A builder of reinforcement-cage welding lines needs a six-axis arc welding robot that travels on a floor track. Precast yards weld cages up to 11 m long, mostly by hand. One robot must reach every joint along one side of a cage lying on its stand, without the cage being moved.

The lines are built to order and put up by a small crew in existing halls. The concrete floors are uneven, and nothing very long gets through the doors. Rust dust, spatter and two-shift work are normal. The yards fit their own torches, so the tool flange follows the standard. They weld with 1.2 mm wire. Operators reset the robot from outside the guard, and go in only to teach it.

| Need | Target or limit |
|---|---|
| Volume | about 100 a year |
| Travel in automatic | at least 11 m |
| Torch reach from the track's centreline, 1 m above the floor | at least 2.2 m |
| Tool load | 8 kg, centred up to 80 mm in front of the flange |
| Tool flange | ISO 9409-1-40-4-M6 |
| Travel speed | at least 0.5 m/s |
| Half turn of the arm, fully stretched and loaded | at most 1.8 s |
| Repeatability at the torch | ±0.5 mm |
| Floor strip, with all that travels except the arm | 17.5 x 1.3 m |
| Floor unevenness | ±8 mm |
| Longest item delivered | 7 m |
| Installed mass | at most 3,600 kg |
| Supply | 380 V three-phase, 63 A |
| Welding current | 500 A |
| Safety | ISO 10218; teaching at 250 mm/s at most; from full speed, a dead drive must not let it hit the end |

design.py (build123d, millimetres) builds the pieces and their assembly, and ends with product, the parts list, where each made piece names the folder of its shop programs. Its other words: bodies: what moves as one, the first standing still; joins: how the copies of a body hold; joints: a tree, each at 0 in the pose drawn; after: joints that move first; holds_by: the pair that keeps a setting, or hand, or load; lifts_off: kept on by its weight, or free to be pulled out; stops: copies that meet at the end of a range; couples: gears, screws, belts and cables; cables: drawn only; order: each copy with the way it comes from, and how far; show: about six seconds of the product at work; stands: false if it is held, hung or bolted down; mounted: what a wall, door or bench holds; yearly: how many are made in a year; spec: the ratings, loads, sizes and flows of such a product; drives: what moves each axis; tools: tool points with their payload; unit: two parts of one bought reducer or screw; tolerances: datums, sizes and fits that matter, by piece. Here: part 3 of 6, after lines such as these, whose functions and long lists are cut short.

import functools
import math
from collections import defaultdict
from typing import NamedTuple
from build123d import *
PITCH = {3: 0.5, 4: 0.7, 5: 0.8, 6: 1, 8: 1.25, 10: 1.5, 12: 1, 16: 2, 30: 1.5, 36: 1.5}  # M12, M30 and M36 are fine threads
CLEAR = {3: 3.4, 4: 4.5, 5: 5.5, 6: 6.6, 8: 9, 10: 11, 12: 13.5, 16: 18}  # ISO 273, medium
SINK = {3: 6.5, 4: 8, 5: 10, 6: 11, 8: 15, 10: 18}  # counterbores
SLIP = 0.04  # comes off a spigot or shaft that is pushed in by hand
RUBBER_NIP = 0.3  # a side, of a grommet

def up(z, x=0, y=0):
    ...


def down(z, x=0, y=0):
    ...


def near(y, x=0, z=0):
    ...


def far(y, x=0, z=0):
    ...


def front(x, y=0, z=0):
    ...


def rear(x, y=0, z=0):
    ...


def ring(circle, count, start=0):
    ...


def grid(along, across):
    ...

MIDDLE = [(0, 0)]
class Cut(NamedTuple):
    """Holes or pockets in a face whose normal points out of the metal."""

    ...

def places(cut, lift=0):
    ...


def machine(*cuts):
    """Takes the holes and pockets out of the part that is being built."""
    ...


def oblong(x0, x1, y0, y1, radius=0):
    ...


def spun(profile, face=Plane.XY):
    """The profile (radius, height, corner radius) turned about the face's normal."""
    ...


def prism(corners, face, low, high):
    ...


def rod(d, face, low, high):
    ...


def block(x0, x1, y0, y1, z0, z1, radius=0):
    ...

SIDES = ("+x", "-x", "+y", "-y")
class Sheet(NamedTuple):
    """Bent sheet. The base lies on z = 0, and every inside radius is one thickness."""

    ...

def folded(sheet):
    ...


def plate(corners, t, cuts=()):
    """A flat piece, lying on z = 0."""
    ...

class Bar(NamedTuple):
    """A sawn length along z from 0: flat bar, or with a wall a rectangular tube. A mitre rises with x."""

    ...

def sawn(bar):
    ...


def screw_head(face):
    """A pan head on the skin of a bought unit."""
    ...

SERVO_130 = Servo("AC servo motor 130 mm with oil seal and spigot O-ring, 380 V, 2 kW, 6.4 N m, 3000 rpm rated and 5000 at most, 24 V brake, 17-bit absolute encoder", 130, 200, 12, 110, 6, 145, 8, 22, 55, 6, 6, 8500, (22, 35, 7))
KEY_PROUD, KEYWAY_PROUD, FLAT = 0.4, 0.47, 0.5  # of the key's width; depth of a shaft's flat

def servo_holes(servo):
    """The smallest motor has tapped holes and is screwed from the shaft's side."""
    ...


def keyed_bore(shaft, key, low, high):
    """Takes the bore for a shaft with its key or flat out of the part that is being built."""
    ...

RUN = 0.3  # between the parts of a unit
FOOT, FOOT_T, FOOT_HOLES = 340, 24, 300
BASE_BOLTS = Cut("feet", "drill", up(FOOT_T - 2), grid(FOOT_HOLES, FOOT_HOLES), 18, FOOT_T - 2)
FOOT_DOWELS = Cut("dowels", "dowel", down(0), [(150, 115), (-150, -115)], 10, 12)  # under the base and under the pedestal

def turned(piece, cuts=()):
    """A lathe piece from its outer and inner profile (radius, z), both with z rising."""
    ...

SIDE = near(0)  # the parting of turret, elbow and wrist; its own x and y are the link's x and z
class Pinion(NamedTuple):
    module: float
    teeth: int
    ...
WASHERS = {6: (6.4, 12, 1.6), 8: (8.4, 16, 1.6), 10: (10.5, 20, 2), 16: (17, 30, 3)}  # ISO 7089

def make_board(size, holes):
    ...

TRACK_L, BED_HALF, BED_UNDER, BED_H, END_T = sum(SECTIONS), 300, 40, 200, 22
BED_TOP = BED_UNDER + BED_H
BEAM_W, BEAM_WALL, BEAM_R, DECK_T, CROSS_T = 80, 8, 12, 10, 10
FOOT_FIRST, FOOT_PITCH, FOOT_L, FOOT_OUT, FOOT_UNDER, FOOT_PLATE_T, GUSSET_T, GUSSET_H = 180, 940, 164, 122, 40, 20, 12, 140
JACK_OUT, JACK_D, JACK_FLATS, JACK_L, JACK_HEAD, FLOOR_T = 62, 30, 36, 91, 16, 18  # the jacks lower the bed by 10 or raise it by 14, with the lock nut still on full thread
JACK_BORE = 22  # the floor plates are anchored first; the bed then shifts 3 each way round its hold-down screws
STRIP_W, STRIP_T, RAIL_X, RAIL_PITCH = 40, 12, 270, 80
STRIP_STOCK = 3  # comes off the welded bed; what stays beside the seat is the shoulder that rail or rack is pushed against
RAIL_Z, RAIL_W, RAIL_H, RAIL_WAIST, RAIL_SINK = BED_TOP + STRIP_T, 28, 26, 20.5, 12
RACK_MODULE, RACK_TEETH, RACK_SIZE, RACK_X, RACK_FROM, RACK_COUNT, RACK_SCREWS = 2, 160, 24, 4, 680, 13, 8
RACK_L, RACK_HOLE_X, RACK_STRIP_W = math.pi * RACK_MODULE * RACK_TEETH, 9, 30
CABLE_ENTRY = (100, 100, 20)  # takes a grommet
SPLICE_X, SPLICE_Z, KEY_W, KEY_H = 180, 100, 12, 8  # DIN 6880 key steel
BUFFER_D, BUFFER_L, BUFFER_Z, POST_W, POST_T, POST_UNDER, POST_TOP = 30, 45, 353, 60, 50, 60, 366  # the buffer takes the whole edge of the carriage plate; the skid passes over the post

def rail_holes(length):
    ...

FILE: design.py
FOOT_PLATE = oblong(0, FOOT_OUT, -FOOT_L / 2, FOOT_L / 2), FOOT_PLATE_T, [Cut("jack screw", "tap through", up(FOOT_PLATE_T, JACK_OUT), MIDDLE, JACK_D, FOOT_PLATE_T)]
GUSSET = [(0, 0), (FOOT_OUT - 4, 0), (FOOT_OUT - 4, 8), (22, GUSSET_H), (0, GUSSET_H)], GUSSET_T
FLOOR_L, FLOOR_W, ANCHOR_PITCH = 280, 84, 230  # it lies along the track, so that both anchors stand clear of beam and foot
FLOOR_PLATE = oblong(-FLOOR_W / 2, FLOOR_W / 2, -FLOOR_L / 2, FLOOR_L / 2, 8), FLOOR_T, [
    Cut("anchors", "drill", up(FLOOR_T), ring(ANCHOR_PITCH, 2, 90), 18, FLOOR_T), Cut("hold-down screw", "tap through", up(FLOOR_T), MIDDLE, 16, FLOOR_T),
]
JACK_SHANK, JACK_THREAD = JACK_L - JACK_HEAD, 71
JACK_PROFILE = (
    [(JACK_D / 2 - 1.2, 0), (JACK_D / 2, 1.2), (JACK_D / 2, JACK_THREAD), (JACK_D / 2 - 1.2, JACK_THREAD), (JACK_D / 2 - 1.2, JACK_SHANK), (22, JACK_SHANK), (22, JACK_L)],
    [(JACK_BORE / 2, 0), (JACK_BORE / 2, JACK_L)],
)


def make_foot_plate():
    return plate(*FOOT_PLATE)


def make_gusset():
    return plate(*GUSSET)


def make_floor_plate():
    return plate(*FLOOR_PLATE)


def make_jack_screw():
    with BuildPart() as jack:
        with BuildSketch():
            RegularPolygon(JACK_FLATS / 2, 6, major_radius=False)
        extrude(amount=JACK_L)
        add(turned(JACK_PROFILE), mode=Mode.INTERSECT)
    return jack.part


def rail_section(play):
    foot, waist = RAIL_W / 2 + play, RAIL_WAIST / 2 + play
    side = [(foot, 0), (foot, 7), (waist, 11), (waist, 16), (foot, 20), (foot, RAIL_H - 2), (foot - 2, RAIL_H + play)]
    return side + [(-x, z) for x, z in side[::-1]]


def rail_screws(length):
    return Cut("screws", "drill", up(RAIL_H - RAIL_SINK), [(0, y) for y in rail_holes(length)], CLEAR[8], RAIL_H - RAIL_SINK)


def make_rail(length):
    """Size 30 profile rail."""
    with BuildPart() as rail:
        add(prism(rail_section(0), near(length), 0, length))
        machine(rail_screws(length), rail_screws(length)._replace(size=14, depth=0, over=RAIL_SINK + 1))
    return rail.part


BLOCK_W, BLOCK_H, BLOCK_GAP, BLOCK_L, BLOCK_CAP = 60, 45, 6, 93, 14
BLOCK_THREADS = Cut("riser", "tap through", up(BLOCK_H), grid(40, 60), 8, 11)
CAP_THREADS = [Cut("end cap", "tap through", end, [(-22, 0), (22, 0)], 3, 8) for end in (near(-BLOCK_L / 2, 0, 18), far(BLOCK_L / 2, 0, 18))]


def make_guide_block():
    with BuildPart() as body:
        add(prism(oblong(-BLOCK_W / 2, BLOCK_W / 2, BLOCK_GAP, BLOCK_H, 1), SIDE, -BLOCK_L / 2, BLOCK_L / 2))
        add(prism(rail_section(0.03), SIDE, -BLOCK_L, BLOCK_L), mode=Mode.SUBTRACT)
        machine(BLOCK_THREADS, *CAP_THREADS)
    return body.part


def make_block_cap():
    with BuildPart() as cap:
        add(prism(oblong(0.5 - BLOCK_W / 2, BLOCK_W / 2 - 0.5, BLOCK_GAP, BLOCK_H - 1, 3), SIDE, BLOCK_L / 2, BLOCK_L / 2 + BLOCK_CAP))
        add(rod(7, near(-BLOCK_L / 2 - BLOCK_CAP, 0, 36), 0, 12))  # oil fitting
        add(prism(rail_section(0.2), SIDE, -BLOCK_L, BLOCK_L), mode=Mode.SUBTRACT)
        machine(CAP_THREADS[0]._replace(kind="drill", size=CLEAR[3], over=BLOCK_CAP))
    return cap.part


RACK_LINE, RACK_PLAY = RACK_SIZE - RACK_MODULE, 0.1


def rack_screws(count):
    """Of a rack with count teeth."""
    at = [(RACK_HOLE_X, RACK_L * (k + 0.5) / RACK_SCREWS) for k in range(RACK_SCREWS * count // RACK_TEETH)]
    return Cut("screws", "drill", up(RACK_SIZE - 9), at, CLEAR[6], RACK_SIZE - 9)


def make_rack(count):
    step, flank, root = math.pi * RACK_MODULE, math.tan(math.radians(20)), RACK_LINE - 1.25 * RACK_MODULE
    half = lambda x: step / 4 - RACK_PLAY / 2 - (x - RACK_LINE) * flank
    teeth = [(x, step * (k + 0.5) + side * half(x)) for k in range(count) for x, side in ((root, -1), (RACK_SIZE, -1), (RACK_SIZE, 1), (root, 1))]
    with BuildPart() as rack:
        with BuildSketch():
            Polygon((0, 0), (root, 0), *teeth, (root, step * count), (0, step * count), align=None)
        extrude(amount=RACK_SIZE)
        machine(rack_screws(count), rack_screws(count)._replace(size=SINK[6], depth=0, over=9))
    return rack.part


POST_HOLES = Cut("bolts", "drill", far(POST_T / 2), [(0, POST_UNDER - BED_UNDER - BED_H / 2 - z) for z in (-SPLICE_Z / 2, SPLICE_Z / 2)], CLEAR[16], POST_T)
BUFFER_STUD = 25
BUFFER_POST = Bar(POST_W, POST_T, POST_TOP - POST_UNDER, cuts=(POST_HOLES, Cut("buffer", "tap", far(POST_T / 2, 0, BUFFER_Z - POST_UNDER), MIDDLE, 10, BUFFER_STUD + 3)))


def make_buffer_post():
    return sawn(BUFFER_POST)


def make_buffer():
    with BuildPart() as buffer:
        add(spun([(0, -BUFFER_STUD), (5, -BUFFER_STUD), (5, 0), (BUFFER_D / 2, 0), (BUFFER_D / 2, BUFFER_L, 5), (0, BUFFER_L)]))
    return buffer.part


TRIP_W, TRIP_H, TRIP_L = 12, 62, 300  # a cam trips a switch under the carriage, and keeps it tripped up to the buffer
TRIP_FACE = Cut("switching face", "mill", far((TRIP_H - STRIP_STOCK) / 2, 0, TRIP_L / 2), MIDDLE, (TRIP_W + 4, TRIP_L + 2, 0), 0, STRIP_STOCK)  # true to the rail seats
CAM_BAR = Bar(TRIP_W, TRIP_H + STRIP_STOCK, TRIP_L, cuts=(TRIP_FACE,))


def make_switch_cam():
    return sawn(CAM_BAR)


# ---------------------------------------------------------------- energy chain, in a channel on the side away from the work
CHAIN_X, CHAIN_W, CHAIN_H, CHAIN_ROOM, CHAIN_R = -570, 120, 50, (92, 36), 175  # the radius is 7.5 diameters of the thickest cable
CHAIN_FIXED, CHAIN_TOWED, CHAIN_LOOP, ANCHOR_L = 8780, 2700, 2350, 100  # along the track; the fixed end lies at the middle of the travel
CHANNEL_T, CHANNEL_UNDER, CHANNEL_H, CHANNEL_L, CHANNEL_FROM, CHANNEL_COUNT = 3, 27, 110, 2000, 2000, 6
CHANNEL_HALF, CHANNEL_FLOOR = CHAIN_W / 2 + 3 + CHANNEL_T, CHANNEL_UNDER + CHANNEL_T
CHAIN_TOP, CHAIN_HEADROOM = CHANNEL_FLOOR + 2 * CHAIN_R + CHAIN_H, 50  # of its loop; kept free above that for the upper run's camber
CHANNEL = Sheet(CHANNEL_T, (-CHANNEL_HALF, CHANNEL_HALF, 0, CHANNEL_L), dict.fromkeys(("+x", "-x"), [(0, CHANNEL_H)]))
ANCHOR_THREADS = Cut("screws", "tap through", down(0, 0, ANCHOR_L / 2), grid(CHAIN_W - 16, 50), 6, 16)
ANCHOR_HOLES = Cut("chain", "drill", down(0, 0, (CHAIN_FIXED - CHANNEL_FROM) % CHANNEL_L + ANCHOR_L / 2), ANCHOR_THREADS.at, CLEAR[6], CHANNEL_T)
GATE_D, GATE_Y = 11, CHAIN_FIXED + ANCHOR_L + 38  # the gate cable, and where it leaves the channel
GATE_HOLE = Cut("gate cable", "drill", rear(-CHANNEL_HALF, (GATE_Y - CHANNEL_FROM) % CHANNEL_L, CHANNEL_T + CHAIN_H / 2), MIDDLE, 2 * GATE_D, CHANNEL_T)
ANCHOR_CHANNEL = CHANNEL._replace(cuts=(ANCHOR_HOLES, GATE_HOLE))
GLIDE_BAR, GLIDE_FROM = Bar(20, CHAIN_H, 1000, 2, 4), 9000  # beyond the fixed end the upper run slides on these
BEARER_AT, BEARER_T, BEARER_UNDER, BEARER_TOP = (500, 1500), 8, 12, 160  # along a length of channel, between the bed's feet
BEARER = [
    (CHAIN_X - CHANNEL_HALF, BEARER_UNDER), (CHAIN_X + CHANNEL_HALF + 30, BEARER_UNDER), (-BED_HALF, BED_UNDER + BEAM_R + 8), (-BED_HALF, BEARER_TOP),
    (CHAIN_X + CHANNEL_HALF, CHANNEL_UNDER + 70), (CHAIN_X + CHANNEL_HALF, CHANNEL_UNDER), (CHAIN_X - CHANNEL_HALF, CHANNEL_UNDER),
], BEARER_T
TOW_T, TOW_FROM, TOW_W = 12, 2440, 100
TOW_HOLES = Cut("chain", "drill", down(0, CHAIN_X, CHAIN_TOWED + ANCHOR_L / 2), ANCHOR_THREADS.at, CLEAR[6], TOW_T)
TOW_PLATE = [
    (-BED_HALF - 40, TOW_FROM, 5), (TOW_W - BED_HALF - 40, TOW_FROM, 5), (TOW_W - BED_HALF - 40, CHAIN_TOWED + ANCHOR_L, 20), (CHAIN_X - CHAIN_W / 2 - 10, CHAIN_TOWED + ANCHOR_L, 5),
    (CHAIN_X - CHAIN_W / 2 - 10, CHAIN_TOWED, 5), (-BED_HALF - 40, CHAIN_TOWED, 60),
], TOW_T, [TOW_HOLES]


def make_channel():
    return folded(CHANNEL)


def make_anchor_channel():
    return folded(ANCHOR_CHANNEL)


def make_glide_bar():
    return sawn(GLIDE_BAR)


def make_bearer():
    return plate(*BEARER)


def make_tow_plate():
    return plate(*TOW_PLATE)


def make_chain_anchor():
    wide, high = CHAIN_ROOM
    with BuildPart() as anchor:
        add(prism(oblong(-CHAIN_W / 2, CHAIN_W / 2, 0, CHAIN_H, 2), SIDE, -ANCHOR_L, 0))
        add(prism(oblong(-wide / 2, wide / 2, (CHAIN_H - high) / 2, (CHAIN_H + high) / 2, 12), SIDE, -ANCHOR_L, 0), mode=Mode.SUBTRACT)
        machine(ANCHOR_THREADS)
    return anchor.part


# ================================================================ the carriage, where it stands along the track
CARRIAGE_FROM, CARRIAGE_TO, CARRIAGE_T, RISER_H, RISER_L = 690, 1840, 25, 49, 130
SEAT_DEPTH = 3  # of the milled seats for risers, drive plate and pedestal
CARRIAGE_UNDER = RAIL_Z + BLOCK_H + RISER_H - SEAT_DEPTH
CARRIAGE_TOP = CARRIAGE_UNDER + CARRIAGE_T
BLOCKS = [(x, y) for x in (-RAIL_X, RAIL_X) for y in (785, 1260, 1735)]
ROBOT_Y, PEDESTAL_H, FLANGE_SIZE, FLANGE_T, COLUMN, RIB_T, RIB_Y = 875, 338, 350, 22, (250, 300), 16, 90
ROBOT_Z = CARRIAGE_TOP - SEAT_DEPTH + PEDESTAL_H
TRACK_PINION = Pinion(RACK_MODULE, 30, 26, 52, 58, 32, 10, 8, RACK_PLAY)
DRIVE_X = RACK_X + RACK_LINE + RACK_MODULE * TRACK_PINION.teeth / 2
DRIVE_Y = RACK_FROM + 111 * math.pi * RACK_MODULE  # the pinion stands over a gap of the rack
DRIVE_T, GEARBOX_RATIO, GEARBOX_PILOT, GEARBOX_NOSE, GEARBOX_REACH, GEARBOX_L, GEARBOX_FLANGE = 20, 10, 90, 30, 88, 90, 104
GEARBOX_INPUT = near(0, 0, 120)  # the motor lies along the track, behind the pedestal
SENSOR_Y, REFERENCE_X, LIMIT_X, SENSOR_D, SENSOR_GAP = 1530, -120, -150, 12, 2  # two switches look down between the trough angles
SENSOR_Z = BED_TOP + TRIP_H + SENSOR_GAP
TRAVEL = [BUFFER_L - CARRIAGE_FROM, TRACK_L - BUFFER_L - CARRIAGE_TO]  # from buffer to buffer
# The controller's limits lie 270 inside that. 250 before a buffer the overtravel switch cuts the track's torque and closes its brake, with no delay and no help from the drive.
# From 0.6 m/s, 0.15 s to react take 90, and 2100 N of brake stop 930 kg (with the rotor) in 80. The buffer is met only in teach mode: 0.25 m/s, 29 J.
OVERTRAVEL, HOME = 250, 300
CAMS = [  # across the track, and where each begins
    (LIMIT_X, SENSOR_Y + TRAVEL[0] + OVERTRAVEL - CAM_BAR.length), (LIMIT_X, SENSOR_Y + TRAVEL[1] - OVERTRAVEL), (REFERENCE_X, SENSOR_Y + TRAVEL[0] + HOME - CAM_BAR.length),
]
SKID_X, SKID_W, SKID_T, SKID_FROM = 250, 100, 12, 1220

RISER_BLOCK = (-BLOCK_W / 2, BLOCK_W / 2, -RISER_L / 2, RISER_L / 2, 0, RISER_H)
RISER_HOLES = Cut("screws", "drill", up(RISER_H), BLOCK_THREADS.at, CLEAR[8], RISER_H)
BLOCK_HOLES = Cut("blocks", "drill", up(CARRIAGE_T - 9), [(x + u, y + v) for x, y in BLOCKS for u, v in BLOCK_THREADS.at], CLEAR[8], CARRIAGE_T - 9)
PEDESTAL_SCREWS = Cut("pedestal", "tap through", up(CARRIAGE_T - SEAT_DEPTH, 0, ROBOT_Y), grid(FOOT_HOLES + 4, FOOT_HOLES), 16, CARRIAGE_T - SEAT_DEPTH)
PEDESTAL_DOWELS = Cut("dowels", "ream", PEDESTAL_SCREWS.face, [(x, -y) for x, y in FOOT_DOWELS.at], FOOT_DOWELS.size, PEDESTAL_SCREWS.depth)
DRIVE_SLOTS = Cut("drive slots", "mill", up(CARRIAGE_T, DRIVE_X, DRIVE_Y), grid(180, 110), (17, 11, 5.5), CARRIAGE_T)
SKID_SCREWS = Cut("equipment rack", "tap through", up(CARRIAGE_T), [(x, y) for x in (-275, 275) for y in (1360, 1500, 1640)], 10, CARRIAGE_T)
CARRIAGE = oblong(-BED_HALF, BED_HALF, CARRIAGE_FROM, CARRIAGE_TO), CARRIAGE_T
CARRIAGE_WINDOWS = [Cut("gearbox window", "drill", DRIVE_SLOTS.face, MIDDLE, (116, 110, 12), CARRIAGE_T)]
SENSOR_THREADS = Cut("switches", "tap through", up(CARRIAGE_T, 0, SENSOR_Y), [(REFERENCE_X, 0), (LIMIT_X, 0)], SENSOR_D, CARRIAGE_T)
WELD_SLEEVE_D = 48

SLEEVE_CLIP_SCREW = Cut("sleeve clip", "tap", up(CARRIAGE_T, -125, 1600), MIDDLE, 6, 13)  # keeps all pull off the welding socket
CARRIAGE_SEATS = [
    Cut("riser seats", "mill", down(0), [(x, -y) for x, y in BLOCKS], (BLOCK_W + 12, RISER_L + 6, 6), SEAT_DEPTH),
    Cut("drive seat", "mill", down(0, DRIVE_X, DRIVE_Y), MIDDLE, (230, 150, 6), SEAT_DEPTH),
    Cut("pedestal seat", "mill", up(CARRIAGE_T, 0, ROBOT_Y), MIDDLE, (FLANGE_SIZE + 6, FLANGE_SIZE + 6, 6), SEAT_DEPTH),
]
CARRIAGE_CUTS = [
    *CARRIAGE_SEATS, Cut("screw heads", "sink", BLOCK_HOLES.face, BLOCK_HOLES.at, SINK[8], 0, 9), BLOCK_HOLES, PEDESTAL_SCREWS, PEDESTAL_DOWELS, DRIVE_SLOTS, SKID_SCREWS, SENSOR_THREADS,
    SLEEVE_CLIP_SCREW,
]
GEARBOX_FEET = Cut("flange", "tap through", down(0), ring(120, 4, 45), 8, 14)
GEARBOX_HOLES = GEARBOX_FEET._replace(kind="drill", size=CLEAR[8], depth=DRIVE_T)
GEARBOX_THREADS = Cut("motor", "tap through", GEARBOX_INPUT.offset(GEARBOX_L), servo_holes(SERVO_130).at, 8, 16)
DRIVE_PLATE = oblong(-110, 110, -73, 73, 10), DRIVE_T
DRIVE_CUTS = [
    Cut("gearbox seat", "seat", up(DRIVE_T), MIDDLE, GEARBOX_PILOT, DRIVE_T, 0, GEARBOX_PILOT - 4),
    GEARBOX_HOLES._replace(face=up(DRIVE_T)), Cut("carriage", "tap through", up(DRIVE_T), DRIVE_SLOTS.at, 10, DRIVE_T),
]


GUARD_T, GUARD_HALF = 2, 64  # round the pinion; it hangs upside down under the drive plate
GUARD_H = CARRIAGE_UNDER + SEAT_DEPTH - DRIVE_T - BED_TOP - 6
GUARD_NOTCH = [(RACK_X + RACK_SIZE / 2 - DRIVE_X - 2, 0)], (42, 38, 0), GUARD_T
PINION_GUARD = Sheet(GUARD_T, (-GUARD_HALF, GUARD_HALF, -GUARD_HALF, GUARD_HALF), dict.fromkeys(SIDES, [(0, GUARD_H)]), (
    Cut("gearbox", "drill", up(GUARD_T), MIDDLE, GEARBOX_PILOT + 4, GUARD_T), GEARBOX_HOLES._replace(face=up(GUARD_T), depth=GUARD_T),
    *(Cut("rack", "notch", face, *GUARD_NOTCH) for face in (near(-GUARD_HALF, 0, GUARD_H - 16), far(GUARD_HALF, 0, GUARD_H - 16))),
))


def make_pinion_guard():
    return folded(PINION_GUARD)


def make_riser():
    with BuildPart() as riser:
        add(block(*RISER_BLOCK))
        machine(RISER_HOLES)
    return riser.part


def make_carriage_plate():
    return plate(*CARRIAGE, CARRIAGE_WINDOWS + CARRIAGE_CUTS)


def make_drive_plate():
    return plate(*DRIVE_PLATE, DRIVE_CUTS)


def make_gearbox_case():
    half, motor = GEARBOX_FLANGE / 2, SERVO_130.frame / 2
    with BuildPart() as case:
        add(rod(GEARBOX_PILOT - SLIP, Plane.XY, -GEARBOX_NOSE, 0))
        add(block(-half, half, -half, half, 0, GEARBOX_FEET.depth, 8))
        add(rod(100, Plane.XY, 10, 70))
        add(prism(oblong(-half, half, -half, half, 8), GEARBOX_INPUT, -half, GEARBOX_L - 25))
        add(prism(oblong(-motor, motor, -motor, motor, 13), GEARBOX_INPUT, GEARBOX_L - 25, GEARBOX_L))
        add([rod(SERVO_130.spigot, GEARBOX_INPUT, GEARBOX_L - 7, GEARBOX_L), rod(40.06, GEARBOX_INPUT, -20 - RUN, GEARBOX_L)], mode=Mode.SUBTRACT)
        add([rod(40.06, Plane.XY, -GEARBOX_NOSE, 120), rod(80 + RUN, Plane.XY, 10 - RUN, 60 + RUN)], mode=Mode.SUBTRACT)
        machine(GEARBOX_FEET, GEARBOX_THREADS)
    return case.part


def make_gearbox_output():
    r, key = (TRACK_PINION.bore - SLIP / 2) / 2, TRACK_PINION.key
    with BuildPart() as output:
        add(spun([(0, -GEARBOX_REACH), (r - 1, -GEARBOX_REACH), (r, 1 - GEARBOX_REACH), (r, -GEARBOX_NOSE - 1), (20, -GEARBOX_NOSE - 1), (20, 10), (40, 10), (40, 60), (20, 60), (20, 100 - RUN), (0, 100 - RUN)]))
        add(block(0, r + KEY_PROUD * key, (SLIP - key) / 2, (key - SLIP) / 2, 4 - GEARBOX_REACH, -GEARBOX_NOSE - 6))
    return output.part


def make_gearbox_input():
    with BuildPart() as hub:
        add(rod(40, Plane.XY, -20, GEARBOX_L - 10))
        keyed_bore(SERVO_130.shaft, SERVO_130.key, GEARBOX_L - SERVO_130.reach, GEARBOX_L)
    return hub.part


SENSOR_L = 80


def make_sensor():
    with BuildPart() as sensor:
        add([rod(SENSOR_D, Plane.XY, 0, SENSOR_L - 8), rod(9, Plane.XY, SENSOR_L - 8, SENSOR_L)])
    return sensor.part


# ---------------------------------------------------------------- pedestal and oil system
COLUMN_H = PEDESTAL_H - 2 * FLANGE_T
FLANGE = oblong(-FLANGE_SIZE / 2, FLANGE_SIZE / 2, -FLANGE_SIZE / 2, FLANGE_SIZE / 2)
PEDESTAL_HOLES = Cut("carriage", "drill", up(FLANGE_T), PEDESTAL_SCREWS.at, CLEAR[16], FLANGE_T)
PEDESTAL_VENT = Cut("opening", "drill", up(FLANGE_T), MIDDLE, 160, FLANGE_T)
PUMP_SCREWS = Cut("pump plate", "tap", far(FLANGE_SIZE / 2, 128, FLANGE_T / 2), [(-28, 0), (4, 0)], 6, 14)
PEDESTAL_FOOT = FLANGE, FLANGE_T, [PEDESTAL_VENT, PEDESTAL_HOLES, FOOT_DOWELS]
PEDESTAL_TOP = FLANGE, FLANGE_T, [PEDESTAL_VENT, Cut("robot", "tap through", up(FLANGE_T), BASE_BOLTS.at, 16, FLANGE_T), PEDESTAL_DOWELS._replace(face=up(FLANGE_T), depth=FLANGE_T), PUMP_SCREWS]
OIL_Z, OIL_X, OIL_T = 165, 5, 18  # the distributor, above the column's foot
OIL_OUTLETS = [-66, -50, -34, -18, -2, 42, 58]
OIL_SCREWS = Cut("distributor", "tap through", near(-COLUMN[1] / 2, OIL_X, OIL_Z), [(-82, 0), (20, 0), (76, 0)], 6, 10)
PEDESTAL_COLUMN = Bar(*COLUMN, COLUMN_H, 10, 25, cuts=(OIL_SCREWS,))
RIB = Bar((FLANGE_SIZE - COLUMN[0]) / 2, RIB_T, COLUMN_H)
PUMP_PLATE_T = 5
PUMP_FEET = Cut("pump", "drill", down(0, 0, 120), grid(44, 80), CLEAR[6], PUMP_PLATE_T)
PUMP_PLATE_HOLES = Cut("pedestal", "drill", up(PUMP_PLATE_T), [(-x, y) for x, y in PUMP_SCREWS.at], CLEAR[6], PUMP_PLATE_T)
PUMP_PLATE = oblong(-38, 38, -12, 175, 6), PUMP_PLATE_T, [PUMP_PLATE_HOLES, PUMP_FEET]
PUMP_THREADS = PUMP_FEET._replace(kind="tap through", face=down(PUMP_PLATE_T, 0, 120), size=6, depth=14)
TANK = (-82, 20)  # its axis, on the pump plate: across and out


def make_pedestal_foot():
    return plate(*PEDESTAL_FOOT)


def make_pedestal_top():
    return plate(*PEDESTAL_TOP)


def make_pedestal_column():
    return sawn(PEDESTAL_COLUMN)


def make_pedestal_rib():
    return sawn(RIB)


def make_distributor():
    """Two metering blocks on one feed bar; z points away from the column."""
    with BuildPart() as bar:
        add(block(-92, 86, -8, 8, 0, OIL_T, 2))
        add([block(a - 8, b + 8, -24, 22, 0, OIL_T + 4, 2) for a, b in (OIL_OUTLETS[0:5:4], OIL_OUTLETS[5:])])
        add([rod(9, far(0, x, OIL_T / 2), -36, 32) for x in OIL_OUTLETS])
        machine(OIL_SCREWS._replace(kind="drill", face=up(OIL_T), size=CLEAR[6], depth=OIL_T))
    return bar.part


def make_pump_plate():
    return plate(*PUMP_PLATE)


def make_pump():
    with BuildPart() as pump:
        add(block(-34, 34, 60, 172, PUMP_PLATE_T, 65, 5))
        add(block(TANK[0] - 30, -34, 132, 142, PUMP_PLATE_T, 50, 4))
        machine(PUMP_THREADS)
    return pump.part


def make_oil_tank():
    with BuildPart() as tank:
        add(spun([(0, 5), (8, 5), (8, 20), (42, 26, 14), (42, 132, 5), (0, 132)], far(0, *TANK)))
    return tank.part


# ---------------------------------------------------------------- equipment rack
TUBE, TUBE_WALL, BRACE, FRAME_FRONT, FRAME_REAR, SHELF_END = 50, 3, 40, 1830, 2590, 3305
FRAME_UNDER, FRAME_TOP, TRAY_T, TRAY_H, SHELF_H = CARRIAGE_TOP + SKID_T, 1050, 3, 24, 35
BRACE_X, FRONT_BRACE_Y, REAR_BRACE_Z, REAR_BRACE_Y = 222, 1290, 480, 3225
POST_H, TRAY_Z = FRAME_TOP - TUBE - FRAME_UNDER, FRAME_UNDER + TUBE
FRONT_BRACE_RUN, REAR_BRACE_RUN = (FRAME_FRONT + TUBE / 2 - FRONT_BRACE_Y, POST_H), (REAR_BRACE_Y - FRAME_REAR, FRAME_TOP - TUBE - REAR_BRACE_Z)
FRONT_SLOPE, REAR_SLOPE = (math.degrees(math.atan2(rise, run)) for run, rise in (FRONT_BRACE_RUN, REAR_BRACE_RUN))
FRAME_POST = Bar(TUBE, TUBE, POST_H, TUBE_WALL, 5)
FRAME_CROSS = FRAME_POST._replace(length=2 * (BED_HALF - TUBE))
FRAME_SILL = FRAME_POST._replace(length=FRAME_REAR - FRAME_FRONT - 2 * TUBE)
FRAME_RAIL = FRAME_POST._replace(length=SHELF_END - FRAME_FRONT)
FRONT_BRACE = Bar(BRACE, BRACE, math.hypot(*FRONT_BRACE_RUN), TUBE_WALL, 5, (90 - FRONT_SLOPE, 90 - FRONT_SLOPE))
REAR_BRACE = Bar(BRACE, BRACE, math.hypot(*REAR_BRACE_RUN), TUBE_WALL, 5, (-REAR_SLOPE, 90 - REAR_SLOPE))
SKID_HOLES = Cut("carriage", "drill", up(SKID_T), [(25, y) for x, y in SKID_SCREWS.at if x > 0], CLEAR[10], SKID_T)
# The length that the welding sleeve needs to follow J1 right round lies in a bight on this tray, behind the pedestal
SLEEVE_TRAY_T, SLEEVE_TRAY_FROM, SLEEVE_RIM, SLEEVE_GAP = 4, 1400, 40, 200  # the sleeve leaves by a gap in the front rim, inboard of the energy chain
SLEEVE_TRAY_Z = CHAIN_TOP + CHAIN_HEADROOM  # the chain runs under the tray, which stands on a leg at the skid's edge
SLEEVE_TRAY = Sheet(
    SLEEVE_TRAY_T, (-700, -BED_HALF, SLEEVE_TRAY_FROM, FRAME_FRONT + TUBE + 10),
    {"+x": [(0, CARRIAGE_TOP + SKID_T / 2 - SLEEVE_TRAY_Z)]} | dict.fromkeys(("-x", "+y", "-y"), [(0, SLEEVE_RIM)]),
    (Cut("sleeve gap", "notch", up(SLEEVE_RIM, -BED_HALF, SLEEVE_TRAY_FROM - 20), MIDDLE, (2 * SLEEVE_GAP, 60, 0), SLEEVE_RIM),), notch=2,
)
SKID = oblong(-SKID_W / 2, SKID_W / 2, SKID_FROM, FRAME_FRONT + TUBE + 10), SKID_T, [SKID_HOLES]

WELDER_X, WELDER_Y, WELDER_SIZE = 105, 1890, (275, 630, 495)  # middle, front; width, length, height
COOLER_X, COOLER_SIZE = -148, (190, 560, 285)
CONTROLLER_X, CONTROLLER_Y, CONTROLLER_TOP, PLINTH_H = (-335, 250), (1848, 2520), 2010, 130
CABINET_X, CABINET_Y, CABINET_Z, SKIN, DOOR_T, LID_T = (-110, 232), (2540, 2980), (1185, 1965), 1.5, 18, 2
SHELF_TOP = FRAME_TOP + TRAY_T
CABINET_MID = tuple(sum(v) / 2 for v in (CABINET_X, CABINET_Y, CABINET_Z))
WELDER_FEET = Cut("power source", "drill", down(0, WELDER_X, WELDER_Y + WELDER_SIZE[1] / 2), grid(200, 480), CLEAR[8], TRAY_T)
COOLER_FEET = Cut("cooler", "drill", down(0, COOLER_X, WELDER_Y + COOLER_SIZE[1] / 2), grid(130, 440), CLEAR[8], TRAY_T)
CONTROLLER_FEET = Cut("controller", "drill", down(0, -20, sum(CONTROLLER_Y) / 2), grid(400, 520), CLEAR[8], TRAY_T)
CABINET_FEET = Cut("cabinet", "drill", down(0, *CABINET_MID[:2]), grid(260, 260), CLEAR[6], TRAY_T)
SHELF_WINDOWS = Cut("cables", "drill", up(TRAY_T), [(-150, 2000), (CABINET_MID[0], CABINET_MID[1])], (110, 110, 20), TRAY_T)
SPOOL_AT, SPOOL_D, SPOOL_W, SPOOL_HUB, COVER_WALL = (-175, 2790, 830), 300, 103, 50, 2  # EN ISO 544 spool S 300
SPOOL_SCREWS = Cut("spool holder", "drill", up(TRAY_T, SPOOL_AT[0] - 20, SPOOL_AT[1]), grid(60, 70), CLEAR[8], TRAY_T)
SPOOL_THREADS = SPOOL_SCREWS._replace(kind="tap through", face=SPOOL_SCREWS.face.offset(FRAME_TOP - TRAY_T), size=8, depth=14)
TRAY = Sheet(TRAY_T, (-BED_HALF, BED_HALF, FRAME_FRONT, FRAME_REAR), dict.fromkeys(SIDES, [(0, TRAY_H)]), (WELDER_FEET, COOLER_FEET), TUBE)
SHELF = Sheet(TRAY_T, (-BED_HALF, BED_HALF, FRAME_FRONT, SHELF_END), dict.fromkeys(SIDES, [(0, SHELF_H)]), (CONTROLLER_FEET, CABINET_FEET, SPOOL_SCREWS, SHELF_WINDOWS), 1.5)


def make_frame_post():
    return sawn(FRAME_POST)


def make_frame_cross():
    return sawn(FRAME_CROSS)


def make_frame_sill():
    return sawn(FRAME_SILL)


def make_frame_rail():
    return sawn(FRAME_RAIL)


def make_front_brace():
    return sawn(FRONT_BRACE)


def make_rear_brace():
    return sawn(REAR_BRACE)


def make_tube_plug():
    with BuildPart() as plug:
        add(block(-TUBE / 2, TUBE / 2, -TUBE / 2, TUBE / 2, 0, 4, 5))
        half = TUBE / 2 - TUBE_WALL + 0.02
        add(block(-half, half, -half, half, -15, 0, 2))
    return plug.part


def make_skid():
    return plate(*SKID)


def make_sleeve_tray():
    return folded(SLEEVE_TRAY)


def make_tray():
    return folded(TRAY)


def make_shelf():
    return folded(SHELF)


def make_spool_holder():
    (x, y, z), side, r = SPOOL_AT, SPOOL_W / 2 + 0.1, SPOOL_HUB / 2
    with BuildPart() as holder:
        add(block(x - 70, x + 30, y - 50, y + 50, FRAME_TOP - SPOOL_THREADS.depth, FRAME_TOP, 6))
        add(prism([(y - 45, z - 45, 44), (y + 45, z - 45, 44), (y + 45, FRAME_TOP), (y - 45, FRAME_TOP)], front(x), -70, -60))
        add(spun([(0, -60), (r, -60), (r, COVER_WALL - 60), (44, COVER_WALL - 60), (44, -side), (r, -side), (r, side), (40, side), (40, side + 18, 4), (0, side + 18)], front(*SPOOL_AT)))  # hub with its brake and nut
        machine(SPOOL_THREADS)
    return holder.part


def make_spool_cover():
    """A closed drum, its back clamped under the holder's hub, with a hole for the wire conduit."""
    r, neck, back, lid, wall = SPOOL_D / 2 + 8, SPOOL_HUB / 2, -60, SPOOL_W / 2 + 24, COVER_WALL
    with BuildPart() as cover:
        add(spun([(neck, back), (r, back, 4), (r, lid, 8), (0, lid), (0, lid - wall), (r - wall, lid - wall, 6), (r - wall, back + wall, 2), (neck, back + wall)], front(*SPOOL_AT)))
        add(rod(16, near(SPOOL_AT[1], SPOOL_AT[0], SPOOL_AT[2] + SPOOL_D / 2 - 3), 0, r), mode=Mode.SUBTRACT)
    return cover.part


def make_wire_spool():
    half, rim, bore = SPOOL_W / 2, SPOOL_D / 2, SPOOL_HUB / 2 + 0.25
    with BuildPart() as spool:
        add(spun([(bore, -half), (rim, -half), (rim, 6 - half), (rim - 8, 6 - half), (rim - 8, half - 6), (rim, half - 6), (rim, half), (bore, half)], front(*SPOOL_AT)))
    return spool.part


# ---------------------------------------------------------------- power source and water cooler: the front's lower middle is the origin
def feet_threads(feet, length):
    return Cut("feet", "tap through", down(0, 0, length / 2), feet.at, 8, 16)


WELDER_THREADS, COOLER_THREADS = feet_threads(WELDER_FEET, WELDER_SIZE[1]), feet_threads(COOLER_FEET, COOLER_SIZE[1])
WELDER_ROOF, WELDER_SLOPE, BEZEL, ROOF_SCREWS = 440, 285, 22, (240, 470)
ANGLE_T, ANGLE_SCREW_Z = 4, 34  # two angles on the tray steady the power source's side
ANGLE_SCREWS = Cut("side", "tap through", front(WELDER_SIZE[0] / 2, 0, ANGLE_SCREW_Z), [(160, 0), (560, 0)], 6, 12)
SOURCE_ANGLE = Sheet(ANGLE_T, (0, 40, -25, 25), {"-x": [(0, 50)]}, (Cut("power source", "drill", rear(0, 0, ANGLE_SCREW_Z), MIDDLE, CLEAR[6], ANGLE_T),))


def make_source_angle():
    return folded(SOURCE_ANGLE)


def make_welder_case():
    wide, long, high = WELDER_SIZE
    with BuildPart() as case:
        add(prism([(0, 0), (long, 0), (long, WELDER_ROOF), (45, WELDER_ROOF), (0, WELDER_SLOPE)], front(0), -wide / 2, wide / 2))
        add([block(-105, 105, -1, 14, z, z + 12) for z in range(115, 265, 26)], mode=Mode.SUBTRACT)  # air inlet
        add([block(x - 8, x + 8, y, y + 34, z, z + 8) for x in (-wide / 2, wide / 2) for y in (140, 182) for z in range(60, 290, 17)], mode=Mode.SUBTRACT)  # side vents
        add([rod(44, near(0, x, 62), 0, 10) for x in (-65, 65)])  # welding sockets
        add(prism([(45, WELDER_ROOF), (110, WELDER_ROOF), (110, high, 10), (62, high, 10)], front(0), BEZEL - wide / 2, wide / 2 - BEZEL))  # front handle
        add([screw_head(side(way * wide / 2, y, 30)) for side, way in ((rear, -1), (front, 1)) for y in ROOF_SCREWS])
        machine(WELDER_THREADS, ANGLE_SCREWS)
    return case.part


def make_welder_roof():
    wide, long, high = WELDER_SIZE
    with BuildPart() as roof:
        add(prism([(-wide / 2, WELDER_ROOF), (wide / 2, WELDER_ROOF), (wide / 2, high - 5, 30), (-wide / 2, high - 5, 30)], SIDE, -long, -110))
        for side in (-1, 1):  # the cheeks that frame the panel
            x0, x1 = sorted((side * wide / 2, side * (wide / 2 - BEZEL)))
            add(prism([(0, WELDER_SLOPE), (45, WELDER_ROOF), (110, WELDER_ROOF), (110, high - 5), (45, high - 5, 12), (-14, WELDER_SLOPE)], front(0), x0, x1))
        add([screw_head(side(way * wide / 2, y, WELDER_ROOF + 10)) for side, way in ((rear, -1), (front, 1)) for y in ROOF_SCREWS])
    return roof.part


def make_welder_bumper():
    half = WELDER_SIZE[0] / 2
    with BuildPart() as bumper:
        add(prism([(-half, 8, 8), (half, 8, 8), (half, 110), (half - BEZEL, 110), (half - BEZEL, 28), (BEZEL - half, 28), (BEZEL - half, 110), (-half, 110)], SIDE, 0, 14))
    return bumper.part


WELDER_FACE = Plane((0, 0, WELDER_SLOPE), (1, 0, 0), (0, WELDER_SLOPE - WELDER_ROOF, 45))


def make_welder_panel():
    with BuildPart() as panel:
        add(prism(oblong(-100, 100, 25, 150, 6), WELDER_FACE, 0, 3))
        add(rod(28, WELDER_FACE.shift_origin(WELDER_FACE.from_local_coords((75, 115, 0))), 3, 20))
        add([prism(oblong(x - 25, x + 25, 100, 130, 2), WELDER_FACE, 1, 3) for x in (-60, 15)], mode=Mode.SUBTRACT)  # displays
        add([prism(oblong(x - 9, x + 9, y - 7, y + 7, 2), WELDER_FACE, 3, 6) for x in range(-75, 76, 30) for y in (48, 72)])  # keys
    return panel.part


def make_cooler_case():
    wide, long, high = COOLER_SIZE
    with BuildPart() as case:
        add(prism(oblong(-wide / 2, wide / 2, 0, high, 6), SIDE, -long, 0))
        add([block(-60, 40, -1, 8, z, z + 10) for z in range(50, 240, 24)], mode=Mode.SUBTRACT)
        machine(COOLER_THREADS)
    return case.part


def make_cooler_frame():
    wide, _, high = COOLER_SIZE
    with BuildPart() as frame:
        with BuildSketch(SIDE):
            with Locations((0, high / 2)):
                RectangleRounded(wide, high, 10)
                RectangleRounded(wide - 2 * BEZEL, high - 2 * BEZEL, 6, mode=Mode.SUBTRACT)
        extrude(amount=16)
    return frame.part


# ---------------------------------------------------------------- robot controller, where it stands
CONTROLLER_THREADS = CONTROLLER_FEET._replace(kind="tap through", face=CONTROLLER_FEET.face.offset(-SHELF_TOP), size=8, depth=16)
CONTROLLER_FACE, CONTROLLER_SILL, FASCIA_FROM = CONTROLLER_X[1] - 6, 1320, 1995
TOWER_THREAD = Cut("signal tower", "tap through", up(CONTROLLER_TOP, 218, 2140), MIDDLE, 16, 20)
TOWER_D, TOWER_STEM, TOWER_LAMP = 46, 128, 48


def make_controller_case():
    (x0, _), (y0, y1), floor = CONTROLLER_X, CONTROLLER_Y, SHELF_TOP + PLINTH_H
    with BuildPart() as case:
        add(block(x0, CONTROLLER_FACE, y0, y1, floor, CONTROLLER_TOP, 3))
        add(block(-285, 215, y0 + 2, y1 - 2, SHELF_TOP, floor))
        add(block(195, 216, y0 + 25, y1 - 25, SHELF_TOP, floor), mode=Mode.SUBTRACT)  # the sockets' bay
        seam = CONTROLLER_FACE - 24
        add([block(seam - 3, seam, y, y + 3, floor, CONTROLLER_TOP) for y in (y0, y1 - 3)], mode=Mode.SUBTRACT)
        add(block(seam, CONTROLLER_FACE, y0, y1, CONTROLLER_SILL - 4, CONTROLLER_SILL), mode=Mode.SUBTRACT)
        add([block(x0, seam, y, y + 6, floor - 8, floor) for y in (y0, y1 - 6)], mode=Mode.SUBTRACT)  # the joint to its plinth
        add([screw_head(front(CONTROLLER_FACE, y, CONTROLLER_SILL - 30)) for y in (y0 + 35, y1 - 35)])  # of the lower front panel
        add([block(seam - 22, seam + 16, y0 - 8, y0, z, z + 55) for z in (1420, 1885)])  # hinges
        add([rod(30, front(CONTROLLER_FACE, 1940, z), 0, 18) for z in (1760, 1812)])  # lamp and key switch
        machine(CONTROLLER_THREADS, TOWER_THREAD)
    return case.part


def make_controller_fascia():
    with BuildPart() as fascia:
        add(block(CONTROLLER_FACE, CONTROLLER_X[1], FASCIA_FROM, CONTROLLER_Y[1] - 3, CONTROLLER_SILL, CONTROLLER_TOP - 2))
    return fascia.part


def make_controller_handle():
    with BuildPart() as handle:
        add(prism(oblong(2045, 2085, 1595, 1770, 8), front(CONTROLLER_X[1]), 0, 12))
    return handle.part


MAIN_SWITCH = front(CONTROLLER_FACE, 1935, 1898)


def make_switch_plate():
    with BuildPart() as escutcheon:
        add(prism(oblong(-38, 38, -38, 38, 6), MAIN_SWITCH, 0, 10))
    return escutcheon.part


def make_switch_knob():
    with BuildPart() as knob:
        add([rod(60, MAIN_SWITCH, 10, 22), prism(oblong(-7, 7, -32, 32, 5), MAIN_SWITCH, 22, 38)])
    return knob.part


def make_tower_stem():
    with BuildPart() as stem:
        add(spun([(0, -16), (8, -16), (8, 0), (TOWER_D / 2, 0), (TOWER_D / 2, TOWER_STEM), (0, TOWER_STEM)]))
    return stem.part


@functools.cache
def make_tower_lamp():
    with BuildPart() as lamp:
        add(spun([(0, 0), (TOWER_D / 2, 0, 2), (TOWER_D / 2, TOWER_LAMP, 2), (0, TOWER_LAMP)]))
    return lamp.part


# ---------------------------------------------------------------- track cabinet. Shell, and places on door and chassis: x along the track, y up, z toward the operator
CABINET_W, CABINET_D, CABINET_H = (b - a for a, b in (CABINET_Y, CABINET_X, CABINET_Z))
SHELL_H, PLINTH_T, CHASSIS_T, CHASSIS_H = CABINET_H - 2 * LID_T, 4, 4, 25
LIP, LINTEL_H = 35, 50
SHELL_WING = [(0, CABINET_D - SKIN / 2), (SKIN / 2 - LIP, CABINET_D - SKIN / 2)]
LINTEL = oblong(LIP - CABINET_W / 2, CABINET_W / 2 - LIP, 0, LINTEL_H), SKIN  # flush with the lips, for the door's seal
ISOLATOR, ISOLATOR_FACE, HANDLE_T = (64, 70, 56), front(CABINET_W / 2, -150, 110), 6  # in the far wall
ISOLATOR_HOLES = Cut("isolator", "drill", ISOLATOR_FACE, grid(48, 48), CLEAR[4], SKIN)
ISOLATOR_THREADS = Cut("wall", "tap through", up(-SKIN), ISOLATOR_HOLES.at, 4, 10)
SHELL = Sheet(SKIN, (-CABINET_W / 2, CABINET_W / 2, -SHELL_H / 2, SHELL_H / 2), {"+x": SHELL_WING, "-x": SHELL_WING}, (ISOLATOR_HOLES, ISOLATOR_HOLES._replace(at=MIDDLE, size=12)))
ENTRIES = {  # each cable's place in the entry plate, and its diameter
    "mains": (-25, 25, 23), "controller": (2, 32, 12), "power source": (27, 27, 18), "bus": (-33, -2, 8), "stop link": (-11, -2, 10), "gate": (11, -2, GATE_D), "oil pump": (33, -2, 6),
    "reference": (-32, -30, 5), "overtravel": (-17, -30, 5), "earth": (-2, -30, 8), "track motor": (16, -30, 12), "track encoder": (33, -28, 7),
}
LID = oblong(-CABINET_D / 2, CABINET_D / 2, -CABINET_W / 2, CABINET_W / 2, 3)
CABINET_ROOF = LID, LID_T
CABINET_FLOOR = LID, LID_T, [Cut("cable entry", "drill", up(LID_T), MIDDLE, CABLE_ENTRY, LID_T)]
PLINTH_RISE = CABINET_Z[0] - SHELF_TOP
PLINTH = Sheet(PLINTH_T, (-160, 160, -190, 190), dict.fromkeys(("+x", "-x"), [(0, PLINTH_RISE)]), (
    Cut("shelf", "drill", up(PLINTH_T), CABINET_FEET.at, CLEAR[6], PLINTH_T), Cut("cable entry", "drill", up(PLINTH_T), MIDDLE, CABLE_ENTRY, PLINTH_T),
))
SCREEN_AT, SCREEN, SCREEN_CUTOUT = (-65, 215), (200, 150), (170, 120, 3)
BUTTONS_AT, STOP_AT, BUTTON_THREAD = [(-140, 65), (-85, 65), (-30, 65)], (60, 65), 22
HINGES_AT, LATCHES_AT = (-270, 270), [(158, 250), (158, -250)]
SCREEN_HOLES = Cut("screen", "drill", up(SKIN, -SCREEN_AT[0], SCREEN_AT[1]), grid(186, 136), CLEAR[4], SKIN)
DOOR_HALF = (CABINET_W / 2 - 10, CABINET_H / 2 - 25)
DOOR = Sheet(SKIN, (-DOOR_HALF[0], DOOR_HALF[0], -DOOR_HALF[1], DOOR_HALF[1]), dict.fromkeys(SIDES, [(0, DOOR_T)]), (
    SCREEN_HOLES, Cut("screen window", "drill", SCREEN_HOLES.face, MIDDLE, SCREEN_CUTOUT, SKIN),
    Cut("buttons and latches", "drill", up(SKIN), [(-x, y) for x, y in (*BUTTONS_AT, STOP_AT, *LATCHES_AT)], BUTTON_THREAD + 0.4, SKIN),
))
SCREEN_THREADS = Cut("door", "tap through", down(0), SCREEN_HOLES.at, 4, 8)
DEVICES = {  # place on the chassis, and width, height and depth
    "Track drive": ((-115, 195), (90, 180, 185)), "Power supply": ((10, 235), (65, 125, 115)), "Contactor": ((-115, -10), (45, 85, 95)), "IO module": ((-110, -240), (100, 70, 55)),
    "Main breaker": ((130, 40), (54, 85, 75)), "Motion breaker": ((130, 210), (54, 85, 75)), "Welding breaker": ((25, 40), (54, 85, 75)),
    "Welding contactor": ((25, -120), (55, 115, 110)), "Safety relay": ((-50, -120), (45, 100, 115)),
}
RELAY_BOARD, RELAY_AT, RELAY_HOLES, DEVICE_EAR = (100, 60), (95, -240), grid(90, 50), 4
device_holes = lambda size: Cut("ears", "drill", up(DEVICE_EAR), [(0, side * (size[1] / 2 + 7)) for side in (-1, 1)], CLEAR[4], DEVICE_EAR)
CHASSIS_SPACERS = Cut("relay board", "tap through", down(0, -RELAY_AT[0], RELAY_AT[1]), RELAY_HOLES, 3, CHASSIS_T)
CHASSIS = Sheet(CHASSIS_T, (-170, 170, -320, 320), dict.fromkeys(("+x", "-x"), [(0, CHASSIS_H)]), (
    Cut("devices", "tap through", up(CHASSIS_T), [(-x, y + v) for (x, y), size in DEVICES.values() for _, v in device_holes(size).at], 4, CHASSIS_T), CHASSIS_SPACERS,
))
PENDANT, PENDANT_X, PENDANT_Z = (230, 56, 250), 200, 1535
HOLSTER_T = 2
HOLSTER = Sheet(HOLSTER_T, (-70, 70, 0, PENDANT[1] + 2 * HOLSTER_T + 6), {"+y": [(0, 50)], "-y": [(0, 120)]})


def make_cabinet_shell():
    return folded(SHELL)


def make_cabinet_roof():
    return plate(*CABINET_ROOF)


def make_cabinet_floor():
    return plate(*CABINET_FLOOR)


def make_cabinet_lintel():
    return plate(*LINTEL)


def make_cabinet_plinth():
    return folded(PLINTH)


def make_cabinet_door():
    return folded(DOOR)


def make_chassis():
    return folded(CHASSIS)


def make_holster():
    return folded(HOLSTER)


def make_grommet():
    """Rubber edge for a cable entry."""
    side, _, corner = CABLE_ENTRY
    with BuildPart() as grommet:
        for grow, low, high in ((4, 0, 2), (RUBBER_NIP, -8, 0)):
            with BuildSketch(up(low)):
                RectangleRounded(side + 2 * grow, side + 2 * grow, corner + grow)
                RectangleRounded(side - 5, side - 5, corner - 2.5, mode=Mode.SUBTRACT)
            extrude(amount=high - low)
    return grommet.part


def make_entry_plate():
    """Rubber membrane, pierced for each cable."""
    side, _, corner = CABLE_ENTRY
    with BuildPart() as membrane:
        for grow, low, high in ((4, 0, 2), (RUBBER_NIP, -8, 0)):
            with BuildSketch(up(low)):
                RectangleRounded(side + 2 * grow, side + 2 * grow, corner + grow)
                for x, y, d in ENTRIES.values():
                    with Locations((x, y)):
                        Circle(d / 2, mode=Mode.SUBTRACT)
            extrude(amount=high - low)
    return membrane.part


SEAL_IN, SEAL_W = 6, 16  # from the door's edge


def make_door_seal():
    """In the door's coordinates, as the shut door squeezes it."""
    wide, high = (2 * (half - SEAL_IN) for half in DOOR_HALF)
    with BuildPart() as seal:
        with BuildSketch(up(SKIN)):
            RectangleRounded(wide, high, SEAL_W + 4)
            RectangleRounded(wide - 2 * SEAL_W, high - 2 * SEAL_W, 4, mode=Mode.SUBTRACT)
        extrude(amount=DOOR_T - SKIN + RUBBER_NIP)
    return seal.part


def make_isolator():
    """z = 0 is the outside of the wall."""
    high, wide, deep = ISOLATOR
    with BuildPart() as switch:
        add(block(-high / 2, high / 2, -wide / 2, wide / 2, -SKIN - deep, -SKIN, 3))
        machine(ISOLATOR_THREADS)
    return switch.part


def make_isolator_handle():
    with BuildPart() as handle:
        add(block(-33, 33, -33, 33, 0, HANDLE_T, 5))
        add([rod(10, Plane.XY, -SKIN, 0), rod(52, Plane.XY, HANDLE_T, 18), block(-28, 28, -6, 6, 18, 36, 5)])
        add(rod(8, near(0, 18, 27), -6, 6), mode=Mode.SUBTRACT)  # for the padlock
        machine(ISOLATOR_HOLES._replace(face=up(HANDLE_T), depth=HANDLE_T))
    return handle.part


STUD_H = 16


def make_earth_stud():
    """Weld stud with the cable's ring lug and a toothed washer under its nut."""
    with BuildPart() as stud:
        add([rod(6, Plane.XY, 0, STUD_H), rod(12, Plane.XY, 0, 2)])
        with BuildSketch(up(2)):
            Circle(5.5)
            with PolarLocations(5.5, 10):
                Circle(0.8, mode=Mode.SUBTRACT)
        extrude(amount=1)
        with BuildSketch(up(3)):
            RegularPolygon(5, 6, major_radius=False)
        extrude(amount=5)
    return stud.part


def make_relay_board():
    return make_board(RELAY_BOARD, RELAY_HOLES)


def make_device(name):
    wide, high, deep = size = DEVICES[name][1]
    with BuildPart() as device:
        add(block(-wide / 2, wide / 2, -high / 2, high / 2, 0, deep - 12, 2))
        add(block(-wide / 2, wide / 2, -high / 4, high / 4, deep - 12, deep, 2))
        add(block(-12, 12, -high / 2 - 14, high / 2 + 14, 0, DEVICE_EAR, 3))
        machine(device_holes(size))
    return device.part


def make_screen():
    wide, high = SCREEN
    with BuildPart() as screen:
        add(block(-wide / 2, wide / 2, -high / 2, high / 2, 0, 10, 5))
        add(block(22 - wide / 2, wide / 2 - 22, 22 - high / 2, high / 2 - 22, 8.5, 10), mode=Mode.SUBTRACT)
        add(block(16 - wide / 2, wide / 2 - 16, 16 - high / 2, high / 2 - 16, -35, 0, 4))
        machine(SCREEN_THREADS)
    return screen.part


BUTTON_BEHIND, LEGEND_T = 45, 1  # the stop button stands on its background disc


@functools.cache
def make_button(head, height):
    r = BUTTON_THREAD / 2
    with BuildPart() as button:
        add(spun([(0, -BUTTON_BEHIND), (r - 1.5, -BUTTON_BEHIND), (r - 1.5, -14), (r, -14), (r, 0), (15, 0), (15, 8), (r, 9), (r, height / 2), (head / 2, height / 2 + 1), (head / 2, height, 3), (0, height)]))
    return button.part


HINGE_D, HINGE_L, HINGE_NOSE, HINGE_PIN = 12, 30, 7, 7  # each half has a nose toward +x, where it is welded on


def hinge_half(low, high):
    return rod(HINGE_D, Plane.XY, low, high).fuse(prism([(3, -5), (HINGE_NOSE, -1.5), (HINGE_NOSE, 1.5), (3, 5)], Plane.XY, low, high))


def make_hinge_pin():
    r = (HINGE_PIN - 2 * SLIP) / 2
    with BuildPart() as half:
        add(hinge_half(-HINGE_L, 0))
        add(spun([(0, 0), (r, 0), (r, 21), (r - 1, 22), (0, 22)]))
    return half.part


def make_hinge_socket():
    with BuildPart() as half:
        add(hinge_half(0, HINGE_L))
        add(rod(HINGE_PIN, Plane.XY, 0, 24), mode=Mode.SUBTRACT)
    return half.part


CAM_L, CAM_W, CAM_T, CAM_SQUARE, LATCH_SPINDLE, LATCH_DEEP = 35, 14, 3, 8, 12, DOOR_T + SKIN  # the cam lies behind the shell's lip; z = 0 is the door's face


def make_latch_housing():
    """Its two lugs stop the cam after a quarter turn."""
    r, lug = BUTTON_THREAD / 2, -LATCH_DEEP - CAM_T
    with BuildPart() as housing:
        add(spun([(0, lug), (r, lug), (r, 0), (14, 0), (14, 4, 1.5), (0, 4)]))
        add(block(-CAM_W / 2, r, -CAM_W / 2, r, lug, 0.05 - LATCH_DEEP), mode=Mode.SUBTRACT)
        add([rod(LATCH_SPINDLE + 0.06, Plane.XY, lug, 4), rod(17, Plane.XY, -6, 4)], mode=Mode.SUBTRACT)
    return housing.part


CAM_SCREW = Cut("cam", "tap through", down(0.2 - LATCH_DEEP - CAM_T), MIDDLE, 6, 12)


def make_latch_insert():
    """A square at each end: outside for the key, inside for the cam."""
    half = CAM_SQUARE / 2 - SLIP
    with BuildPart() as insert:
        add(block(-half, half, -half, half, CAM_SCREW.face.origin.Z, 3, 1))
        add([rod(LATCH_SPINDLE, Plane.XY, -LATCH_DEEP, -4), rod(16.6, Plane.XY, -5.95, -4)])
        machine(CAM_SCREW)
    return insert.part


def make_latch_cam():
    half, low = CAM_W / 2, -LATCH_DEEP - CAM_T
    with BuildPart() as cam:
        add(prism([(0.1 - half, -half, half - 0.1), (CAM_L, -half, 3), (CAM_L, half, 3), (0.1 - half, half, half - 0.1)], Plane.XY, low, -LATCH_DEEP))
        add(prism(grid(CAM_SQUARE, CAM_SQUARE), Plane.XY, low, 0), mode=Mode.SUBTRACT)
    return cam.part


def make_pendant():
    wide, thick, high = PENDANT
    with BuildPart() as pendant:
        with BuildSketch(SIDE):
            with Locations((0, high / 2)):
                RectangleRounded(wide, high, 35)
        extrude(amount=thick / 2, both=True)
        fillet(pendant.edges().filter_by(Plane.XZ), 10)
        add(prism(oblong(-80, 80, 100, 215, 4), near(-thick / 2), -2, 0), mode=Mode.SUBTRACT)
    return pendant.part

# ---------------------------------------------------------------- operator's station, at the gate in the cell's guard, beside the energy chain's fixed end
STATION_X, STATION_FOOT, STATION_POST, STATION_BOX, STATION_H = -2900, 240, 60, (110, 260, 90), 1100
STATION_ANCHORS = Cut("anchors", "drill", up(8), grid(190, 190), CLEAR[10], 8)
STATION_BUTTONS = Cut("stop, reset and mode", "drill", up(STATION_H), [(0, -80), (0, 0), (0, 80)], BUTTON_THREAD, BUTTON_BEHIND)


def make_station():
    wide, long, high = STATION_BOX
    with BuildPart() as station:
        add(prism(oblong(-STATION_FOOT / 2, STATION_FOOT / 2, -STATION_FOOT / 2, STATION_FOOT / 2, 15), Plane.XY, 0, STATION_ANCHORS.depth))
        add(block(-STATION_POST / 2, STATION_POST / 2, -STATION_POST / 2, STATION_POST / 2, 0, STATION_H - high, 6))
        add(block(-wide / 2, wide / 2, -long / 2, long / 2, STATION_H - high, STATION_H, 8))
        machine(STATION_ANCHORS, STATION_BUTTONS)
    return station.part


def make_mode_switch():
    with BuildPart() as switch:
        add(make_button(24, 14))
        add(prism([(-4, 14), (4, 14), (11, 24, 4), (11, 42, 8), (-11, 42, 8), (-11, 24, 4)], SIDE, -1.5, 1.5))  # its key
    return switch.part


# ================================================================ where every copy stands, and the order of assembly
PIECES, SPOTS, BODIES, JOINS, ORDER = {}, defaultdict(list), defaultdict(list), [], []
bench = [ORDER]
ORANGE, DARK, GREY, RED, BLACK = "#e0825a paint", "#33363d paint", "#5a6078 paint", "#d03038 plastic", "black plastic"
SIGNAL_ORANGE, STEEL, SHEET, IRON, CAST_ALU, ALU = "#ea7f35 paint", "mild steel S235", "steel DC01", "ductile iron", "aluminium A356", "aluminium 6061-T6"
ABOVE, BELOW = (0, 0, 1), (0, 0, -1)


def made(material, finish, *names):
    for name in names:
        PIECES[name] = {"folder": name.lower().replace(" ", "_"), "material": material, "finish": finish}


def bought(name, what, material, finish, grams, tapped=()):
    PIECES[name] = {"bought": what, "material": material, "finish": finish, "grams": round(grams, 1)} | ({"threads": list(tapped)} if tapped else {})


def thread(male, d, start, end, pitch=None):
    return [{"male": male, "d": d, "pitch": pitch or PITCH[d], "from": [0, 0, start], "to": [0, 0, end]}]


def place(piece, body, spots):
    """Gives copies their places and their body, and returns their names."""
    spots = [s.location if isinstance(s, Plane) else s for s in (spots if isinstance(spots, list) else [spots])]
    names = [f"{piece}-{len(SPOTS[piece]) + k + 1}" for k in range(len(spots))]
    SPOTS[piece] += spots
    BODIES[body] += names
    return names


def spot(name):
    piece, _, number = name.rpartition("-")
    return SPOTS[piece][int(number) - 1]


def point(frame, *at):
    return [round(v, 3) for v in (frame * Pos(*at)).position]


def way(frame, *along):
    return [round(v, 6) for v in (frame * Pos(*along)).position - frame.position]


def step(names, start, travel):
    bench[-1].append({"put": names, "from": list(start), "travel": travel})
    return names


def put(piece, body, spots, start=None, travel=120):
    """One step. Unless start says otherwise, the copies come down their own z."""
    names = place(piece, body, spots)
    return step(names, start or way(spot(names[0]), 0, 0, 1), travel)


def screws(d, length, body, frames, cut=None, lift=0, clear=20, aside=None):
    """Cap screws in the holes of a cut. With aside (weights on x, y, z) each comes in from its own side of the pattern."""
    # All are set with medium thread locker, and those that open into grease with thread sealant.
    name = f"Screw M{d}x{length}"
    PIECES[name] = {"bought": f"ISO4762 M{d}x{length}"}
    spots = [frame * at for frame in (frames if isinstance(frames, list) else [frames]) for at in (places(cut, lift) if cut else [Location()])]
    if not aside:
        return put(name, body, spots, travel=length + clear)
    middle = sum((at.position for at in spots), Vector()) / len(spots)
    for copy, at in zip(place(name, body, spots), spots):
        bench[-1].append({"put": [copy], "path": [way(at, 0, 0, length + clear), [round(v * k, 3) for v, k in zip(at.position - middle, aside)]]})


def washers(d, body, frame, cut, lift=0):
    """Returns the lift for the screws that go on them."""
    PIECES[f"Washer M{d}"] = {"bought": f"ISO7089 M{d}"}
    put(f"Washer M{d}", body, [frame * at for at in places(cut, lift)], travel=30)
    return lift + WASHERS[d][2]


def set_screw(d, length, body, at):
    name = f"Set screw M{d}x{length}"
    PIECES[name] = {"bought": f"ISO4026 M{d}x{length}"}
    return put(name, body, at, travel=length + 20)


def dowels(d, length, body, frame, cut, sunk, host):
    """Presses pins so deep into the holes of a cut."""
    name = f"Dowel {d}x{length}"
    PIECES[name] = {"bought": f"ISO2338 {d}x{length}"}
    join("press", put(name, body, [frame * at for at in places(cut, -sunk)], travel=length + 10), host)


def begin(name):
    bench[-1].append({"group": name, "steps": []})
    bench.append(bench[-1][-1]["steps"])


def finish(start=None, travel=0):
    """Closes the group on the bench and, with a direction, fits it."""
    bench.pop()
    if start:
        step(["@" + bench[-1][-1]["group"]], start, travel)


def join(kind, these, those):
    JOINS.extend([a, b, kind] for a in these for b in those)


def turn(at, x_dir, z_dir):
    return Plane(at, x_dir, z_dir).location
